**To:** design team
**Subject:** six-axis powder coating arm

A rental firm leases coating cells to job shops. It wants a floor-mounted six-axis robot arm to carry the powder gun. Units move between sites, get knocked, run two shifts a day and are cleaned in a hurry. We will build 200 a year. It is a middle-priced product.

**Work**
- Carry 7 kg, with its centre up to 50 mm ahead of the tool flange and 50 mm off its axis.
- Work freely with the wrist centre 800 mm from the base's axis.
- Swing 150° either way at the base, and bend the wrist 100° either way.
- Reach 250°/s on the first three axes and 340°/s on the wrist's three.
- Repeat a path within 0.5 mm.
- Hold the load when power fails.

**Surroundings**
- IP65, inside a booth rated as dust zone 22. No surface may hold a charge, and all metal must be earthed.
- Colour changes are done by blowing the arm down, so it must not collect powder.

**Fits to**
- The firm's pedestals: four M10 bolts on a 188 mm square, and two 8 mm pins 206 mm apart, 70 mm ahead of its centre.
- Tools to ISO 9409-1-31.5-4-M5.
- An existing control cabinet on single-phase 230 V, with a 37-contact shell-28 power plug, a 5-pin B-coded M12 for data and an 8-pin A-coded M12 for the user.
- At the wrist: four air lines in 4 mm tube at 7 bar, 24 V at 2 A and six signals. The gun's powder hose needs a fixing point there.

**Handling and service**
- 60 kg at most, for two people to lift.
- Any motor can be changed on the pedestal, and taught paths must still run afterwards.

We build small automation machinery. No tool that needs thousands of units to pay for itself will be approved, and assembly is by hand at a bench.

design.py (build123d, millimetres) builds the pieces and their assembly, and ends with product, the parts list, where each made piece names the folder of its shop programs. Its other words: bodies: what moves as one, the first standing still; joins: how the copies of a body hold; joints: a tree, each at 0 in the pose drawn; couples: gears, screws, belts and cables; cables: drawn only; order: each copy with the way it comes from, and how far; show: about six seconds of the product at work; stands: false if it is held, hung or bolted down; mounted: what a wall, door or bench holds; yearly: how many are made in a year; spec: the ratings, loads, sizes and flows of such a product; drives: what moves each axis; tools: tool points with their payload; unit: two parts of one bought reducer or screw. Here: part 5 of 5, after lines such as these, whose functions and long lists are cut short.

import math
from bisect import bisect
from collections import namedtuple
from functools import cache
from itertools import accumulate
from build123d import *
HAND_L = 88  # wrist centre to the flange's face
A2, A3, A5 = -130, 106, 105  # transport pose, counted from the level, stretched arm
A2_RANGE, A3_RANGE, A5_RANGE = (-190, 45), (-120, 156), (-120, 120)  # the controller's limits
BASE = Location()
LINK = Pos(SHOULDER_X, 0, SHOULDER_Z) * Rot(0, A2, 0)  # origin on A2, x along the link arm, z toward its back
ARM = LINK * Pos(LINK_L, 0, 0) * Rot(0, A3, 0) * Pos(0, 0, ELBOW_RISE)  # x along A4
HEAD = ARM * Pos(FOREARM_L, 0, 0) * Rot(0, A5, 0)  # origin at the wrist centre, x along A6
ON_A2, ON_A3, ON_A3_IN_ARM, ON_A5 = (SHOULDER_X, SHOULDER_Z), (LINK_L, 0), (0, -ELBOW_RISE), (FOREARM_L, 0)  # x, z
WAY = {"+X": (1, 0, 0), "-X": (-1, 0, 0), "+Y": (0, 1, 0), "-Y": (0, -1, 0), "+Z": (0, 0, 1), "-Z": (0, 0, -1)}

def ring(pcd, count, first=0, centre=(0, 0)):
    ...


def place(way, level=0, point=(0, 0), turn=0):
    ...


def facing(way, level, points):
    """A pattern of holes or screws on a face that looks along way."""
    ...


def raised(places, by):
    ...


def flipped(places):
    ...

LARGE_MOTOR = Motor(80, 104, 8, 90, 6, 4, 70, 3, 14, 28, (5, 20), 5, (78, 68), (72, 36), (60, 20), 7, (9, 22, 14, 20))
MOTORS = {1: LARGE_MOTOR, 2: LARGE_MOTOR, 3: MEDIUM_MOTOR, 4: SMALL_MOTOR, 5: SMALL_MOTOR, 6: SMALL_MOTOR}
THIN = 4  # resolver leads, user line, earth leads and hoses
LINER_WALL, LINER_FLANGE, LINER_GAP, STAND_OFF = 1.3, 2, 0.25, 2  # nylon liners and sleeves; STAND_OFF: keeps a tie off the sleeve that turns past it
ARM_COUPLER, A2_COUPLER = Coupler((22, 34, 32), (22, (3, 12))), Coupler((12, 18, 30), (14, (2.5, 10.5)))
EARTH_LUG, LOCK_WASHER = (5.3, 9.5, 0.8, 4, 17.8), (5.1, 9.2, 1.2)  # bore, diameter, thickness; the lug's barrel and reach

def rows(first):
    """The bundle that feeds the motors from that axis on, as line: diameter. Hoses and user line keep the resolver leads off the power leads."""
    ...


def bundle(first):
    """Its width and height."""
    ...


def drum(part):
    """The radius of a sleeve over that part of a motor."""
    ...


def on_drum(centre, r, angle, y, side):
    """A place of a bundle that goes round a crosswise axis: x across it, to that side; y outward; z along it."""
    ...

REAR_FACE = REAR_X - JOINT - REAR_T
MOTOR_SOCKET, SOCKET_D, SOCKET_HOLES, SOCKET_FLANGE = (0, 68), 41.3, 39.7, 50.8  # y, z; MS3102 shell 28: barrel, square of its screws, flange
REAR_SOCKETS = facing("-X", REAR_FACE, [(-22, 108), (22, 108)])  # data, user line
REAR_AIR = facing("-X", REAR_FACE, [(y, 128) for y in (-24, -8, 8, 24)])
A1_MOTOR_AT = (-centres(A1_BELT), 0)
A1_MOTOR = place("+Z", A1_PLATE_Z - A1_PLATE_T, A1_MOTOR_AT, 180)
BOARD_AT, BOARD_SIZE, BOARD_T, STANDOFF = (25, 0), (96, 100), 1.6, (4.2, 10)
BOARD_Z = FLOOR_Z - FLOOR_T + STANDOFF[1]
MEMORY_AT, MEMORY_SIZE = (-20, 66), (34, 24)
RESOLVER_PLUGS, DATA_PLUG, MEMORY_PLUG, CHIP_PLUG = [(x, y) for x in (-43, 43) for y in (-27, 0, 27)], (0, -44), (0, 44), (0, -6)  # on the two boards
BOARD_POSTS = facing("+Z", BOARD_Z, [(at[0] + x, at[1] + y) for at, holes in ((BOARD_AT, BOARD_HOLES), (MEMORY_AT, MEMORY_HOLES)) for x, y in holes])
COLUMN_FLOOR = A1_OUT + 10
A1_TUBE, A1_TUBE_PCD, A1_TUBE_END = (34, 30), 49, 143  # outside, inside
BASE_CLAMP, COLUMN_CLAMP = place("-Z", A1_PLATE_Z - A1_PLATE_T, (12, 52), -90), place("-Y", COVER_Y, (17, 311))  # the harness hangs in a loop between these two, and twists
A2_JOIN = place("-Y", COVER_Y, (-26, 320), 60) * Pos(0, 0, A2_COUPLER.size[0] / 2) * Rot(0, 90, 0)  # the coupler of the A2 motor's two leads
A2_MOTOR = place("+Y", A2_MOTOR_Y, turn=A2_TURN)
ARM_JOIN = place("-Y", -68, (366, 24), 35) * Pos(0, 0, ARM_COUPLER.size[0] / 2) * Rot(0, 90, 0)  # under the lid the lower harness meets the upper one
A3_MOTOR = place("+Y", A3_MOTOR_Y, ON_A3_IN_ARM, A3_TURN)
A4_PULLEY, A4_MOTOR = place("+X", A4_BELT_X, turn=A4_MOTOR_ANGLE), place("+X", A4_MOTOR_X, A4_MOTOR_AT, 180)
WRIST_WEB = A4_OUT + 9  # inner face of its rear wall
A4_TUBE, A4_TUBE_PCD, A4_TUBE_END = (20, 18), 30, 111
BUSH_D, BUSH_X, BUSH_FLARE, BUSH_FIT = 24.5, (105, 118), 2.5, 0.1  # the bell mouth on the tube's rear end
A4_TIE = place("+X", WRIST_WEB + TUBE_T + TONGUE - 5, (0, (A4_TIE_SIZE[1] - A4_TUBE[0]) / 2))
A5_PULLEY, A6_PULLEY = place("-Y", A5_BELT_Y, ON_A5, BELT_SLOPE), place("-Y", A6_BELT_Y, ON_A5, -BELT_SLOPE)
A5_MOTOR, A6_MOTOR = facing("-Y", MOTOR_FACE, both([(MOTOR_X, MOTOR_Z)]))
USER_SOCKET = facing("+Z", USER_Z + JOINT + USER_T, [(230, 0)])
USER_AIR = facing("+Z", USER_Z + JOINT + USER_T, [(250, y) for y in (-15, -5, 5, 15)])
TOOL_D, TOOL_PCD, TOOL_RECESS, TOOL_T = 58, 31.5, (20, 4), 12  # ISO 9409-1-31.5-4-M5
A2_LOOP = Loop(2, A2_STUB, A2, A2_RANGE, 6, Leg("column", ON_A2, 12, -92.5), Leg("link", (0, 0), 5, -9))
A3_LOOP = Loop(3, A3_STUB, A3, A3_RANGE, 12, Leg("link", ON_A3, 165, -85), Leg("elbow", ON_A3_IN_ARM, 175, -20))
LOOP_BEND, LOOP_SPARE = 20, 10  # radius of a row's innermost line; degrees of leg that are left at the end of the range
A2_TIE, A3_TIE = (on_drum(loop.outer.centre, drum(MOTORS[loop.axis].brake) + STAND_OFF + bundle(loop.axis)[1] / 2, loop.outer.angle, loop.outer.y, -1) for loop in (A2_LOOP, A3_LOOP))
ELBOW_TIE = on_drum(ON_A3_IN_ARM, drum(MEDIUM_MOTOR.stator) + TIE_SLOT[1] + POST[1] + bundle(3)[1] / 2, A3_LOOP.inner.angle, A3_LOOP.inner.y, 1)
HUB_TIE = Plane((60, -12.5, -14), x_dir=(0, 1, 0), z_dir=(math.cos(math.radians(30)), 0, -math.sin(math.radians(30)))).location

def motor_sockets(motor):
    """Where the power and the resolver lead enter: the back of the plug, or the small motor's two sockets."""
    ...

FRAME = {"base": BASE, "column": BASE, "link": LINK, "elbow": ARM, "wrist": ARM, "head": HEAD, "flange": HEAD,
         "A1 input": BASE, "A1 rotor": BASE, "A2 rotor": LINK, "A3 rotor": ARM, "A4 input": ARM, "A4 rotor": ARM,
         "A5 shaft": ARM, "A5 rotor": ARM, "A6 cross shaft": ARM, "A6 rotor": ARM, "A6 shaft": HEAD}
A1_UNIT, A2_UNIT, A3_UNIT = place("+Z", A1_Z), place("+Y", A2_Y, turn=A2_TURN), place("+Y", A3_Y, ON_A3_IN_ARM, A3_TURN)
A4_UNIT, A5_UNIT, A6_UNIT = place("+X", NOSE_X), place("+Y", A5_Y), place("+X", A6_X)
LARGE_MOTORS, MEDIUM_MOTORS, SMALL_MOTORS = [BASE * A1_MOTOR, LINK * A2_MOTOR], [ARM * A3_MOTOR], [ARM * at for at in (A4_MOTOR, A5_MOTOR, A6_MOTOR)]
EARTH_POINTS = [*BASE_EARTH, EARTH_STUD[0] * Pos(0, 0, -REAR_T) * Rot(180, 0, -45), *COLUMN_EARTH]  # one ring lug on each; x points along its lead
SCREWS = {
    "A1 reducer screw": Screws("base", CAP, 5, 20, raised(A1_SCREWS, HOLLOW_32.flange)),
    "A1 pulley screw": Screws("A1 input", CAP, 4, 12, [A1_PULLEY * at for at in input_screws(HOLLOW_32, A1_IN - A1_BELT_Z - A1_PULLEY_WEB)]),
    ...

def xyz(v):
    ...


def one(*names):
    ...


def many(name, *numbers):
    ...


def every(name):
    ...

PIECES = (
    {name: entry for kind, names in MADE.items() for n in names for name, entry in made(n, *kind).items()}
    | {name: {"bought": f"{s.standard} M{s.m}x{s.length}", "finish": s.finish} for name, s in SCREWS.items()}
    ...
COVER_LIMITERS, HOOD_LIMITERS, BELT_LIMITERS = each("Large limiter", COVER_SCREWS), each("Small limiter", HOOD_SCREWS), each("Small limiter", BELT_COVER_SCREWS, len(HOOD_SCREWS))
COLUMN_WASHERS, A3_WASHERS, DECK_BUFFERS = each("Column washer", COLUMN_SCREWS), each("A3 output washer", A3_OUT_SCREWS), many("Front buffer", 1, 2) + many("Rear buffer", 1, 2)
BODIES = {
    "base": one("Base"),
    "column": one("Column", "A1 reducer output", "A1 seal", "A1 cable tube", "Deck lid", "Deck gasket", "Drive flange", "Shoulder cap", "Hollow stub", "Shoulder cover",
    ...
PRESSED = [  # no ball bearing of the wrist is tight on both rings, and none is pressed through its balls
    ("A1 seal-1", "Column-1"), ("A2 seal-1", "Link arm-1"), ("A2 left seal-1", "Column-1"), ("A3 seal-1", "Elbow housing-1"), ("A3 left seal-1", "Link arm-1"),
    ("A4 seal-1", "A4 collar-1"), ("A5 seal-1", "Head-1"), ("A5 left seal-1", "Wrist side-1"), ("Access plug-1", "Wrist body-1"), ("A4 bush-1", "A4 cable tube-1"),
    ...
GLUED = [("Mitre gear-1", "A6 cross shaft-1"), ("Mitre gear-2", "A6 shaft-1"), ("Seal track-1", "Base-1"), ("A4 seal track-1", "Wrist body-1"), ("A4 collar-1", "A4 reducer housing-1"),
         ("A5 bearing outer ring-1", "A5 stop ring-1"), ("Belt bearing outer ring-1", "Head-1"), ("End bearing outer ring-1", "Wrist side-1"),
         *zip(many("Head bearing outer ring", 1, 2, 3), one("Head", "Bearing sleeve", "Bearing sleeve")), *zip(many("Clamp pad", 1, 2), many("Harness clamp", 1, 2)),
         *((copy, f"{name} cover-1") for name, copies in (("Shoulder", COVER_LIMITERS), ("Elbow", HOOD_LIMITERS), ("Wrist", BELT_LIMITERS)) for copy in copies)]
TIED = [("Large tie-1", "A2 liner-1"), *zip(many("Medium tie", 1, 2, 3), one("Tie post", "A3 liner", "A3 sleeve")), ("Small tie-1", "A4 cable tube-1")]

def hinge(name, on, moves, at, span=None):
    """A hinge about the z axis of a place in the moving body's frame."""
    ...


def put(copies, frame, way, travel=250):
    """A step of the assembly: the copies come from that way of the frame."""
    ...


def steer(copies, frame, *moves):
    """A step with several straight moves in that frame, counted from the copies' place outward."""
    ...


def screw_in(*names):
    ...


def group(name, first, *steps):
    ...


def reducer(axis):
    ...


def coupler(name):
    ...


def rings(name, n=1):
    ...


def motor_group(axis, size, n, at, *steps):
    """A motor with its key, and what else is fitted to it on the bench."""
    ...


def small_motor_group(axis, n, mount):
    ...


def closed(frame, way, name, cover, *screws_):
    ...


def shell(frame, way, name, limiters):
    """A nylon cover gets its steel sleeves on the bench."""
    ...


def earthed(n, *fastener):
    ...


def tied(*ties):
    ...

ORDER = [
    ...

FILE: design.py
    put(one("A2 left seal"), BASE, "+Y"), put(one("Drive flange"), BASE, "+Y"), *screw_in("A2 output screw", "Drive flange screw"),
    # The lower harness is pushed up the link arm, and tied through the empty stub. The A2 motor comes with its own two leads latched on.
    # The liner is slipped over the loose ends of both, and only then is the harness led down the A1 tube, lead by lead
    tied("Medium tie-1"), motor_group("A2", "Large", 2, LARGE_MOTORS[1]), put(["@A2 motor"], LINK, "-Y"), *screw_in("A2 motor screw"),
    put(one("A2 cam washer"), LINK, "+Y"), *screw_in("A2 cam screw"), put(many("Blanking plug", 4), BASE, "+Y"), put(one("Shoulder cap"), BASE, "+Y"), *screw_in("Shoulder cap screw"),
    put(one("A2 sleeve"), LINK, "-Y"), *screw_in("A2 sleeve screw"), put(one("A2 liner"), BASE, "-Y"), *screw_in("A2 liner screw"), tied("Large tie-1"),
    put(coupler("A2"), BASE, "-Y"), *screw_in("A2 coupler screw"),

    # The upper harness is tied in the elbow. Bearing, seal, prong, stub and liner are slipped over its short end, which is then clipped into the arm's coupler
    motor_group("A3", "Medium", 1, MEDIUM_MOTORS[0]), small_motor_group("A4", 1, "A4 motor bracket-1"),
    group("A4 reducer", reducer("A4"), put(one("A4 pulley"), ARM, "-X"), *screw_in("A4 pulley screw"), put(one("A4 dowel"), ARM, "+X")),
    group("elbow", one("Elbow housing"), put(many("Guide pin", 1, 2), ARM, "+Z"), put(many("Ring dowel", 1, 2), ARM, "+Y"), put(one("A3 stop ring"), ARM, "+Y"), *screw_in("A3 ring screw"),
          put(reducer("A3"), ARM, "+Y"), *screw_in("A3 reducer screw"), put(many("Output dowel", 3, 4), ARM, "+Y"),
          put(["@A3 motor"], ARM, "-Y"), *screw_in("A3 motor screw"), put(one("A3 sleeve"), ARM, "-Y"), *screw_in("A3 sleeve screw"), tied("Medium tie-3"),
          put(one("A3 cam washer"), ARM, "+Y"), *screw_in("A3 cam screw"), put(rings("A3 bearing"), ARM, "-Y"), put(one("A3 seal"), ARM, "-Y"),
          put(["@A4 reducer"], ARM, "+X"), *screw_in("A4 reducer screw"), put(one("A4 collar"), ARM, "+X"), put(one("A4 seal"), ARM, "+X"),
          put(one("A4 shim"), ARM, "+Z"), put(["@A4 motor"], ARM, "+Z"), {"put": one("A4 belt"), "in_place": "wound"}, *screw_in("Bracket screw")),
    put(["@elbow"], LINK, "-Y"), put(A3_WASHERS + many("Blanking plug", 5), LINK, "+Y"), *screw_in("A3 output screw"), put(one("Elbow cap"), LINK, "+Y"), *screw_in("Elbow cap screw"),
    group("prong", one("Link prong"), steer(coupler("Arm"), LINK, (0, -1, 0), (30, 0, -8), (0, -200, 0)), *screw_in("Arm coupler screw")),
    put(["@prong"], LINK, "-Y"), *screw_in("Prong bolt", "Prong screw"), put(one("Elbow stub"), LINK, "-Y"), *screw_in("Elbow stub screw"),
    put(one("A3 liner"), LINK, "-Y"), *screw_in("A3 liner screw"), tied("Medium tie-2"),

    group("wrist body", one("Wrist body"), put(one("A4 seal track"), ARM, "-X"), put(many("Wrist dowel", 1, 2), ARM, "+Y")),
    put(["@wrist body"], ARM, "+X"), *({**step, "travel": 400} for step in screw_in("Wrist screw")), put(one("A4 cable tube"), ARM, "+X", 400),
    *({**step, "travel": 400} for step in screw_in("A4 tube screw")), steer(one("A4 bush"), ARM, (-60, 0, 0), (0, 20, 0), (0, 0, 200)), tied("Small tie-1"), put(one("Access plug"), ARM, "+X"),
    put(one("A5 stop ring"), ARM, "+Y"), *screw_in("A5 ring screw"), small_motor_group("A5", 2, "Wrist motor plate-1"), small_motor_group("A6", 3, "Wrist motor plate-2"),
    put(["@A6 motor"], ARM, "-Y"), put(["@A5 motor"], ARM, "-Y"), *screw_in("Wrist plate screw"),

    group("A6 shaft", one("A6 shaft"), *(put(copies, HEAD, "-X") for copies in (rings("Head bearing", 3), one("A6 spacer"), one("Bearing sleeve"), rings("Head bearing", 2), many("Mitre gear", 2)))),
    group("A6 cross shaft", one("A6 cross shaft"), put(one("Pilot bearing cup", "Pilot bearing needles"), HEAD, "-Y"), put(rings("Belt bearing"), HEAD, "+Y")),
    group("A5 shaft", one("A5 shaft"), put(one("A5 pulley"), HEAD, "-Y")),
    group("head", one("Head"), put(many("A5 buffer", 1, 2), HEAD, "-Y"), put(one("A5 seal"), HEAD, "-Y"), put(["@A6 cross shaft"], HEAD, "-Y"), put(rings("Head bearing"), HEAD, "+Y"),
          put(many("Mitre gear", 1), HEAD, "+Y"), put(["@A6 shaft"], HEAD, "+X"),
          put(reducer("A6"), HEAD, "+X"), *screw_in("A6 reducer screw", "A6 sleeve screw"), put(one("Wrist cam washer"), HEAD, "+X"), *screw_in("A6 cam screw"),
          put(many("Small dowel", 2), HEAD, "+X"), put(one("Flange adapter"), HEAD, "+X"), *screw_in("Adapter screw"),
          put(many("Small dowel", 3), HEAD, "+X"), put(one("Tool flange"), HEAD, "+X"), *screw_in("Tool flange screw"),
          put(reducer("A5"), HEAD, "+Y"), *screw_in("A5 reducer screw"), put(one("Small dowel"), HEAD, "+Y")),
    group("wrist side", one("Wrist side"), put(one("A5 left seal"), ARM, "-Y")),
    put(["@head"], ARM, "+Y"), put(rings("A5 bearing"), ARM, "-Y"), put(["@wrist side"], ARM, "+Y"), *screw_in("Wrist side screw", "A5 output screw"),
    put(["@A5 shaft"], ARM, "-Y"), *(put(copies, ARM, "+Y") for copies in (one("A5 spacer"), rings("End bearing"), one("End washer"))), *screw_in("A5 cam screw"),
    put(one("Wrist cap"), ARM, "+Y"), *screw_in("Wrist cap screw"), put(one("Wrist port plate"), ARM, "+Y"), *screw_in("Wrist port screw"),
    {"put": many("Wrist belt", 2), "in_place": "wound"}, {"put": many("Wrist belt", 1), "in_place": "wound"},

    *(step for n, way, back in ((1, "-Z", "+Z"), (2, "-Y", "+Y"))
      for step in (group(f"saddle {n}", many("Harness clamp", n), put(many("Clamp pad", n), BASE, back)), put([f"@saddle {n}"], BASE, way))),
    *screw_in("Base clamp screw", "Column clamp screw"), *earthed(3, *screw_in("Column earth screw")),
    group("user plate", one("User plate"), put(many("Signal socket", 2) + many("Air fitting", 5, 6, 7, 8), ARM, "+Z")),
    group("connector plate", one("Connector plate"), put(one("Motor socket", "Data socket", "Signal socket") + many("Air fitting", 1, 2, 3, 4), BASE, "-X"),
          *screw_in("Socket screw", "Earth screw"), *earthed(2, put(one("Earth nut"), BASE, "+X"))),
    group("bottom plate", one("Bottom plate"), put(many("Standoff", *range(1, len(BOARD_POSTS) + 1)), BASE, "-Z"), put(one("Feedback board", "Memory board"), BASE, "+Z"), *screw_in("Board screw")),
    *closed(ARM, "+Z", "User", "@user plate", "User plate screw"), *shell(ARM, "-Y", "Wrist", BELT_LIMITERS),
    *shell(ARM, "+Z", "Elbow", HOOD_LIMITERS), *closed(LINK, "-Y", "Prong", "Prong lid-1", "Prong lid screw"),
    *shell(BASE, "-Y", "Shoulder", COVER_LIMITERS), *closed(BASE, "-X", "Connector", "@connector plate", "Connector plate screw"),
    *closed(BASE, "-Z", "Bottom", "@bottom plate", "Bottom screw"), *closed(BASE, "-Y", "Side", "Side cover-1", "Side cover screw"),
    put(many("Blanking plug", 1, 2, 3), BASE, "-Y"),
]

# ================================================================ harness
# The cabinet, which is not part of this build, holds the mains fuse, the six servo drives, the 24 V supply and the two-channel stop circuit.
# The drives limit each motor's current and trip on its winding thermistor.
# Motor socket: 6 x (U, V, W, earth) from the drives, 230 V, peak 11 A for A1 and A2, 7 A for A3, 3 A for A4 to A6; 6 x brake, 24 V, 0.5 A for A1 to A3
#   and 0.25 A for A4 to A6, from the drives' brake outputs, with one return. The stop button cuts the drives' torque and the brakes' supply, so the brakes close.
#   Its leads have thin ETFE cores for 600 V under a braid, as in robots' inner harnesses: 4 x 1 + 2 x 0.25 mm2 in 7 mm for A1 and A2 (5 A steady),
#   4 x 0.75 + 2 x 0.25 in 6 mm for A3 (3 A), 4 x 0.34 + 2 x 0.14 in 5 mm for A4 to A6 (1 A).
#   Three more contacts take protective earth, 1.5 mm2, to the studs of base, rear plate and column; each motor's lead earths its link.
# Data socket: 24 V, 0.4 A and RS-485 for the feedback board, which makes 5 V and 3.3 V, excites the six resolvers, reads their sine, cosine
#   and winding thermistors over four screened pairs each, and feeds the memory board. Its capacitor keeps it counting while the arm brakes after a power cut.
# User socket: 24 V, 2 A and six signals, straight through to the wrist. Four 4 mm hoses, 7 bar, straight through to the wrist.
# The harness parts at two couplers: under the shoulder cover for the A2 motor, and under the prong lid for all that goes on to the elbow.
# All leads are torsion cable for 360 degrees a metre. At A1 and A4 they hang in a free loop, then pass the tube as a round, greased pack:
#   that is 560 mm between the saddles for 170 degrees, and 520 mm between the ties for 185.
def lanes(first):
    """Where each line lies in that bundle: across, and up from its middle."""
    out, floor = {}, -bundle(first)[1] / 2
    for row in rows(first):
        width, high = sum(row.values()), max(row.values())
        out |= {line: Vector(edge - (d + width) / 2, floor + high / 2) for (line, d), edge in zip(row.items(), accumulate(row.values()))}
        floor += high
    return out


def eased(share):
    return share * share * (3 - 2 * share)


def course(start, points, end, step):
    """Places at even steps on a smooth curve through points; z runs along it, and x twists gradually."""
    first, last = Plane(start), Plane(end)
    curve = Edge.make_spline([first.origin, *map(Vector, points), last.origin], [first.z_dir, last.z_dir])
    steps, planes = math.ceil(curve.length / step), [first]
    for k in range(1, steps + 1):
        way, across = curve.tangent_at(k / steps), planes[-1].x_dir
        planes.append(Plane(curve.position_at(k / steps), across - way * across.dot(way), way))
    twist = planes[-1].x_dir.get_signed_angle(last.x_dir, last.z_dir)
    return [p.location * Rot(0, 0, twist * eased(k / steps)) for k, p in enumerate(planes)]


def run(body, start, points, end, before, after, step=20):
    """A stretch of the harness: the places of each line that has a lane both before and after it."""
    places = course(start, points, end, step)
    return {line: [(body, FRAME[body] * at * Pos(before[line] + (after[line] - before[line]) * eased(k / (len(places) - 1)))) for k, at in enumerate(places)]
            for line in after if line in before}


def lead(body, line, start, points, end):
    """A stretch where one line runs alone."""
    return run(body, start, points, end, {line: Vector()}, {line: Vector()}, 15)


def settled(part, first):
    """The radius of the middle of a bundle that lies on a motor's sleeve."""
    return drum(part) + LINER_GAP + bundle(first)[1] / 2


def rolled(loop, ties):
    """The rolling U between two places, as it lies in this pose."""
    motor, lane, liner_r = MOTORS[loop.axis], lanes(loop.axis), loop.stub.bore / 2 - 2 * LINER_GAP - LINER_WALL
    now, *limits = (loop.inner.angle - pose - loop.outer.angle for pose in (loop.pose, *loop.span))  # by so many degrees the outer leg is the longer one
    length, ahead, out = 2 * LOOP_SPARE + max(map(abs, limits)), 0, {}
    for row in rows(loop.axis):
        for line, d in row.items():
            (u, v, _), halves = lane[line], []
            bend, through = LOOP_BEND + u + (sum(row.values()) - THIN) / 2, min(liner_r - d / 2, settled(motor.stator, loop.axis) + v)
            for leg, tie, part, side in zip((loop.outer, loop.inner), ties, (motor.brake, motor.stator), (-1, 1)):
                wrap, r = (length - side * now) / 2 + math.degrees(ahead / liner_r), settled(part, loop.axis) + v
                steps, lift = round(wrap / 35), math.dist((tie.position.X, tie.position.Z), leg.centre) + v - r
                way = [(r + lift / 2**k, wrap * k / steps, 0) for k in range(1, steps)]
                for t, share in zip((0, math.pi / 4, math.pi / 2), (0.6, 0.1, 0) if r > through else (1, 0.8, 0)):  # in the bend it leaves its row for the single layer
                    way.append((through + (r - through) * share, wrap + math.degrees(bend * math.sin(t) / through), bend * (1 - math.cos(t))))
                places = [tie * Pos(u, v), *(on_drum(leg.centre, r, leg.angle + turn, leg.y + side * (u - inward), side) for r, turn, inward in way)]
                halves.append([(leg.body, FRAME[leg.body] * at) for at in places])
            out[line] = halves[0] + halves[1][::-1]
        ahead += sum(row.values()) + loop.gap
    return out


def cables(line, stretches):
    """One line through all the stretches that hold it: a cable from each plug to the next."""
    parts = []
    for leg in (stretch[line] for stretch in stretches if line in stretch):
        chords = [b.position - a.position for (_, a), (_, b) in zip(leg, leg[1:])]
        ways = [Plane(leg[0][1]).z_dir, *((a / a.dot(a) + b / b.dot(b)).normalized() for a, b in zip(chords, chords[1:])), Plane(leg[-1][1]).z_dir]
        through = [[body, xyz(at.position), xyz(way)] for (body, at), way in zip(leg, ways)]
        if parts and math.dist(parts[-1][-1][1], through[0][1]) < 1:
            parts[-1] += through[1:]
        else:
            parts.append(through)
    kind, number = line
    d = MOTORS[number].lead if kind == "power" else {"data": 5, "memory": 3}.get(kind, THIN)
    return [{"d": d, "finish": "black rubber" if line == USER else COLOURS[kind], "through": through} for through in parts]


def coupler_ends(coupler, at):
    """Where the lines enter its plug, and where they leave its socket."""
    return [at * Pos(0, 0, side * coupler.size[2] / 2) * Rot(0, 0, 180) for side in (-1, 1)]


def on_board(board_at, plug):
    return Pos(board_at[0] + plug[0], board_at[1] + plug[1], BOARD_Z + BOARD_T + 8)


def into(at):
    """A line's end at a place that looks out of a plug."""
    return at * Rot(180, 0, 0)


def inside(places, depth):
    return flipped(raised(places, -depth))


COLOURS = {"power": "orange plastic", "resolver": "green plastic", "service": "blue plastic", "earth": "yellow plastic", "data": "black rubber", "memory": "black rubber"}
USER, HOSES, COLUMN_BOND = ("service", 2), [("service", k) for k in (0, 1, 3, 4)], ("earth", 2)
A1_LANES = lanes(2) | {COLUMN_BOND: lanes(2)["service", 4] + Vector(THIN, 0)}
A1_PACK = dict(zip(A1_LANES, map(Vector, [(-7.7, -2.8), (-4.6, -6.7), (-1.6, -2.7), (1, -7.6), (6.2, -3.6), (-8.5, 1.7), (-4.6, 0.7), (-2.4, 4), (0.6, 1.3), (4.5, 1.9),
                                          (-6.8, 5.4), (-3.6, 7.9), (0.3, 8.7), (3, 5.6), (7, 5.1), (8.5, 1.4)])))
A4_PACK = dict(zip(lanes(5), map(Vector, [(-2.5, -4.7), (2.5, -4.7), (-5.7, -1.5), (-3.1, 1.6), (0, -1), (3.1, 1.6), (5.7, -1.5), (-2, 5.5), (2, 5.5)])))
A2_LANES = {("power", 2): Vector(0, 3.5), ("resolver", 2): Vector(0, -4)}
COLUMN_LANES = {line: lanes(3).get(line, lane) for line, lane in A1_LANES.items() if line not in A2_LANES}
BASE_SADDLE, COLUMN_SADDLE = (at * Pos(0, 0, bundle(2)[1] / 2) * Rot(90, 180, 0) for at in (BASE_CLAMP, COLUMN_CLAMP))
PAST_A1_MOTOR = Plane((A1_MOTOR_AT[0], 47, 88), WAY["+Z"], WAY["+X"]).location
A1_TUBE_LOW, A1_TUBE_HIGH = (place("+Z", z, turn=180) for z in (A1_TUBE_END + 10, COLUMN_FLOOR - 6))
HUB_LEG = on_drum(A2_LOOP.inner.centre, settled(LARGE_MOTOR.stator, 2), A2_LOOP.inner.angle, A2_LOOP.inner.y, 1)
A4_TUBE_REAR, A4_TUBE_FRONT = place("+X", BUSH_X[0]), place("+X", WRIST_WEB - 20)
A4_TIED = A4_TIE * Pos(0, (A4_TUBE[0] - A4_TUBE[1]) / 4)
(A2_PLUG_END, A2_SOCKET_END), (ARM_PLUG_END, ARM_SOCKET_END) = coupler_ends(A2_COUPLER, A2_JOIN), coupler_ends(ARM_COUPLER, ARM_JOIN)
# The lines' ends
SOCKET_PINS = inside(facing("-X", REAR_FACE, ring(26, 9, -120, MOTOR_SOCKET)), 12)
STARTS = (dict(zip([("power", 1), *rows(2)[0], COLUMN_BOND, ("earth", 1), ("earth", 0)], SOCKET_PINS)) | dict(zip([("data", 0), USER], inside(REAR_SOCKETS, 9)))
          | dict(zip(HOSES, inside(REAR_AIR, 11)[::-1])) | {("resolver", axis): on_board(BOARD_AT, plug) for axis, plug in zip(MOTORS, RESOLVER_PLUGS)}
          | {("memory", 0): on_board(BOARD_AT, MEMORY_PLUG)})
ENDS = ({(kind, axis): at * mouth for (axis, motor), at in zip(MOTORS.items(), (A1_MOTOR, A2_MOTOR, A3_MOTOR, A4_MOTOR, A5_MOTOR, A6_MOTOR))
         for kind, mouth in zip(("power", "resolver"), motor_sockets(motor))}
        | {("earth", k): at * place("+X", EARTH_LUG[4], (0, EARTH_LUG[3] / 2)) for k, at in enumerate(EARTH_POINTS)}
        | dict(zip([USER, *HOSES], inside(USER_SOCKET, 9) + inside(USER_AIR, 11)))
        | {("data", 0): on_board(BOARD_AT, DATA_PLUG), ("memory", 0): on_board(MEMORY_AT, CHIP_PLUG)})
# The points that a line passes on its own: within the base; on its way to the bundle; and after it has left the bundle
IN_BASE = {
    ("power", 1): [(-109, -38, 84), (-89, -47, 89), (-67, -52, 103)],
    ("resolver", 1): [(-29, -36, 63), (-37, -40, 98)],
    ("earth", 0): [(-128, -33, 71), (-65, -61, 82), (-42, -67, 100), (-19, -67, 118)],
    ("earth", 1): [(-158, -6, 76), (-150, 27, 81), (-157, 31, 84)],
    ("data", 0): [(-119, -44, 91), (-73, -54, 81), (12, -50, 45)],
    ("memory", 0): [(19, 52, 46)],
}
JOINING = {
    ("power", 2): [(-133, 34, 91)],
    ("power", 3): [(-145, 27, 75)],
    ("power", 4): [(-127, 34, 78)],
    ("power", 5): [(-129, 31, 71)],
    ("power", 6): [(-126, 30, 67)],
    ("service", 0): [(-127, 31, 99)],
    ("service", 1): [(-128, 26, 106)],
    ("service", 2): [(-124, 38, 98)],
    ("service", 3): [(-128, 29, 112)],
    ("service", 4): [(-143, 27, 126)],
    ("earth", 2): [(-118, 25, 98)],
    ("resolver", 2): [(-17, 29, 82)],
    ("resolver", 3): [(-19, 42, 93)],
    ("resolver", 4): [(40, 3, 67), (-13, 47, 99)],
    ("resolver", 5): [(38, 29, 66), (-11, 53, 100)],
    ("resolver", 6): [(47, 43, 56), (-11, 59, 104)],
}
TO_A2_PLUG = {
    ("power", 2): [(-42, -47, 276), (-42, -63, 280)],
    ("resolver", 2): [(-19, -43, 266), (-38, -69, 273)],
}
FROM_A2_SOCKET = {
    ("power", 2): [(8, -89, 345), (39, -102, 346), (70, -103, 386)],
    ("resolver", 2): [(-3, -90, 346), (31, -102, 336), (82, -103, 391)],
}
LEAVING = {
    ("earth", 2): [(3, -80, 331)],
    ("power", 2): [(40, 5, -33)],
    ("resolver", 2): [(42, -2, -28)],
    ("power", 3): [(-35, -8, -15)],
    ("resolver", 3): [(-44, -7, -9)],
    ("power", 4): [(-17, -2, 6), (-12, 8, 14), (3, 27, 20)],
    ("resolver", 4): [(-17, 17, 18), (-1, 23, 26), (8, 27, 29)],
    ("power", 5): [(242, 27, 17)],
    ("resolver", 5): [(220, 7, 8)],
    ("power", 6): [(229, 8, -12)],
    ("resolver", 6): [(240, 3, -22), (250, 30, -30)],
    ("service", 0): [(229, -13, 6)],
    ("service", 1): [(214, -6, 3)],
    ("service", 2): [(230, 4, 21)],
    ("service", 3): [(229, 8, 9)],
    ("service", 4): [(234, 15, 13)],
}
# The points of the bundle's middle
A1_SLACK = [(56, 38, 105), (82, 0, 83), (73, -43, 86), (28, -63, 72), (-8, -10, 95), (0, 0, 123)]  # hangs clear over the feedback board's tall capacitor
TO_COLUMN_SADDLE = [(2, -22, 268), (12, -59, 272), (14, -69, 276), (17, -83, 291)]
TO_A2_TIE = [(41, -90, 339), (56, -95, 345), (74, -96, 370)]
UP_THE_LINK = [(130, -6, -1), (202, -12, 17), (256, -43, 15), (290, -69, 18), (330, -74, 8)]
TO_A3_TIE = [(395, -81, 42)]
A4_SLACK = [(34, -19, 9), (107, -37, -6), (110, -23, -33), (66, -10, -60), (59, 21, -62), (64, 38, -31), (74, 5, 0), (92, -3, -1)]
JOINS_AT = {line: (BASE_SADDLE if line[0] == "resolver" else PAST_A1_MOTOR) * Pos(lane) for line, lane in A1_LANES.items()}
LEAVES_AT = {line: (body, at * Pos(lane)) for body, at, among in (("column", COLUMN_SADDLE, COLUMN_LANES), ("link", HUB_LEG, lanes(2)), ("elbow", ELBOW_TIE, lanes(3)),
                                                                  ("wrist", A4_TIED, A4_PACK)) for line, lane in among.items()}
STRETCHES = [
    *(lead("base", line, STARTS[line], points, into(ENDS[line])) for line, points in IN_BASE.items()),
    *(lead("base", line, STARTS[line], points, JOINS_AT[line]) for line, points in JOINING.items()),
    run("base", PAST_A1_MOTOR, [], BASE_SADDLE, {line: lane for line, lane in A1_LANES.items() if line[0] != "resolver"}, A1_LANES, 14),
    run("base", BASE_SADDLE, A1_SLACK, A1_TUBE_LOW, A1_LANES, A1_PACK),  # this and the next two twist with A1
    run("column", A1_TUBE_LOW, [], A1_TUBE_HIGH, A1_PACK, A1_PACK, 100),
    run("column", A1_TUBE_HIGH, TO_COLUMN_SADDLE, COLUMN_SADDLE, A1_PACK, COLUMN_LANES, 14),
    *(lead("column", line, A1_TUBE_HIGH * Pos(A1_PACK[line]), points, A2_PLUG_END * Pos(A2_LANES[line])) for line, points in TO_A2_PLUG.items()),
    run("column", COLUMN_SADDLE, TO_A2_TIE, A2_TIE, COLUMN_LANES, lanes(2), 14),
    *(lead("column", line, A2_SOCKET_END * Pos(A2_LANES[line]), points, A2_TIE * Pos(lanes(2)[line])) for line, points in FROM_A2_SOCKET.items()),
    rolled(A2_LOOP, (A2_TIE, HUB_LEG)),
    run("link", HUB_LEG, [], HUB_TIE, lanes(2), lanes(3), 30),
    run("link", HUB_TIE, UP_THE_LINK, ARM_PLUG_END, lanes(3), lanes(3)),
    run("link", ARM_SOCKET_END, TO_A3_TIE, A3_TIE, lanes(3), lanes(3), 14),
    rolled(A3_LOOP, (A3_TIE, ELBOW_TIE)),
    run("elbow", ELBOW_TIE, A4_SLACK, A4_TUBE_REAR, lanes(3), A4_PACK, 14),  # this and the next two twist with A4
    run("wrist", A4_TUBE_REAR, [], A4_TUBE_FRONT, A4_PACK, A4_PACK, 100),
    run("wrist", A4_TUBE_FRONT, [], A4_TIED, A4_PACK, A4_PACK, 100),
    *(lead(LEAVES_AT[line][0], line, LEAVES_AT[line][1], points, into(ENDS[line])) for line, points in LEAVING.items()),
]
CABLES = [cable for line in STARTS for cable in cables(line, STRETCHES)]

product = {
    "name": "Six-axis powder coating robot arm",
    "yearly": 200,
    "pieces": PIECES,
    "bodies": {name: copies + [copy for screw, s in SCREWS.items() if s.body == name for copy in every(screw)] for name, copies in BODIES.items()},
    "joins": [[*pair, how] for how, pairs in (("press", PRESSED), ("glue", GLUED), ("tie", TIED)) for pair in pairs],
    "joints": [  # the ranges are the controller's; the stop of A1 and the buffers of A2, A3 and A5 stand just past their ends
        hinge("A1", "base", "column", A1_UNIT, [-170, 170]),
        hinge("A2", "column", "link", place("+Y"), [end - A2 for end in A2_RANGE]),
        hinge("A3", "link", "elbow", place("+Y", 0, ON_A3_IN_ARM), [end - A3 for end in A3_RANGE]),
        hinge("A4", "elbow", "wrist", A4_UNIT, [-185, 185]),
        hinge("A5", "wrist", "head", place("+Y"), [end - A5 for end in A5_RANGE]),
        hinge("A6", "head", "flange", A6_UNIT, [-350, 350]),
        hinge("A1 input", "base", "A1 input", A1_UNIT), hinge("A1 rotor", "base", "A1 rotor", A1_MOTOR),
        hinge("A2 rotor", "link", "A2 rotor", A2_MOTOR), hinge("A3 rotor", "elbow", "A3 rotor", A3_MOTOR),
        hinge("A4 input", "elbow", "A4 input", A4_UNIT), hinge("A4 rotor", "elbow", "A4 rotor", A4_MOTOR),
        hinge("A5 shaft", "wrist", "A5 shaft", A5_PULLEY), hinge("A5 rotor", "wrist", "A5 rotor", A5_MOTOR),
        hinge("A6 shaft", "head", "A6 shaft", A6_UNIT), hinge("A6 cross shaft", "head", "A6 cross shaft", A6_PULLEY), hinge("A6 rotor", "wrist", "A6 rotor", A6_MOTOR),
    ],
    "couples": [
        {"follows": "A1 input", "drive": "A1", "ratio": -80, "between": one("A1 reducer input", "A1 reducer output"), "unit": True},
        {"follows": "A1 rotor", "drive": "A1 input", "between": one("Large motor pulley", "A1 pulley"), "belt": "A1 belt-1"},
        {"follows": "A2 rotor", "drive": "A2", "ratio": 100, "between": one("A2 wave generator", "A2 reducer output"), "unit": True},
        {"follows": "A3 rotor", "drive": "A3", "ratio": 80, "between": one("A3 wave generator", "A3 reducer output"), "unit": True},
        {"follows": "A4 input", "drive": "A4", "ratio": -50, "between": one("A4 reducer input", "A4 reducer output"), "unit": True},
        {"follows": "A4 rotor", "drive": "A4 input", "between": one("Small motor pulley", "A4 pulley"), "belt": "A4 belt-1"},
        {"follows": "A5 shaft", "drive": "A5", "ratio": -81, "between": one("A5 wave generator", "A5 reducer housing"), "unit": True},
        {"follows": "A5 rotor", "drive": "A5 shaft", "between": ["Small motor pulley-2", "A5 pulley-1"], "belt": "Wrist belt-1"},
        {"follows": "A6 shaft", "drive": "A6", "ratio": -50, "between": one("A6 wave generator", "A6 reducer output"), "unit": True},
        {"follows": "A6 cross shaft", "drive": "A6 shaft", "ratio": -1, "between": many("Mitre gear", 1, 2)},
        {"follows": "A6 rotor", "drive": "A6 cross shaft", "between": ["Small motor pulley-3", "A6 cross shaft-1"], "belt": "Wrist belt-2"},
    ],
    "drives": [  # rated: the lower of the reducer's rating and the motor's torque through its gearing at 70 to 75%. At full speed the reducers of A1, A2 and A3 take 4800 rpm
        {"joint": joint, "by": [f"{size} motor stator-{n}", f"{size} motor rotor-{n}"], "rated": rated, "peak": peak, "speed": speed, "brake": True} | ({"with": "A5"} if joint == "A6" else {})
        for joint, size, n, rated, peak, speed in (("A1", "Large", 1, 118, 304, 360), ("A2", "Large", 2, 178, 433, 288), ("A3", "Medium", 1, 76, 178, 360),
                                                   ("A4", "Small", 1, 18, 54, 381), ("A5", "Small", 2, 16, 37, 388), ("A6", "Small", 3, 11, 23, 615))
    ],
    "tools": [{"on": "Tool flange-1", "at": xyz((HEAD * Pos(HAND_L, 0, 0)).position), "payload_kg": 7}],
    "cables": CABLES,
    "order": ORDER,
    "show": [
        {"move": {"A1": -45, "A2": 60, "A3": -30, "A5": -110}, "seconds": 1.2},
        {"move": {"A1": 45, "A4": 60, "A5": -70, "A6": 180}, "seconds": 1.2},
        {"move": {"A2": 90, "A3": -20, "A4": -60, "A5": -150}, "seconds": 0.8},
        {"move": {"A1": -45, "A6": -200}, "seconds": 1.2},
        {"move": {"A1": 0, "A2": 0, "A3": 0, "A4": 0, "A5": 0, "A6": 0}, "seconds": 1.6},
    ],
    "stands": False,
    "mounted": one("Base"),
    "spec": {"grams": 52000, "volts": 230, "ip": 65, "mates": [["Tool flange-1", f"PCD {TOOL_PCD}"]]},
}
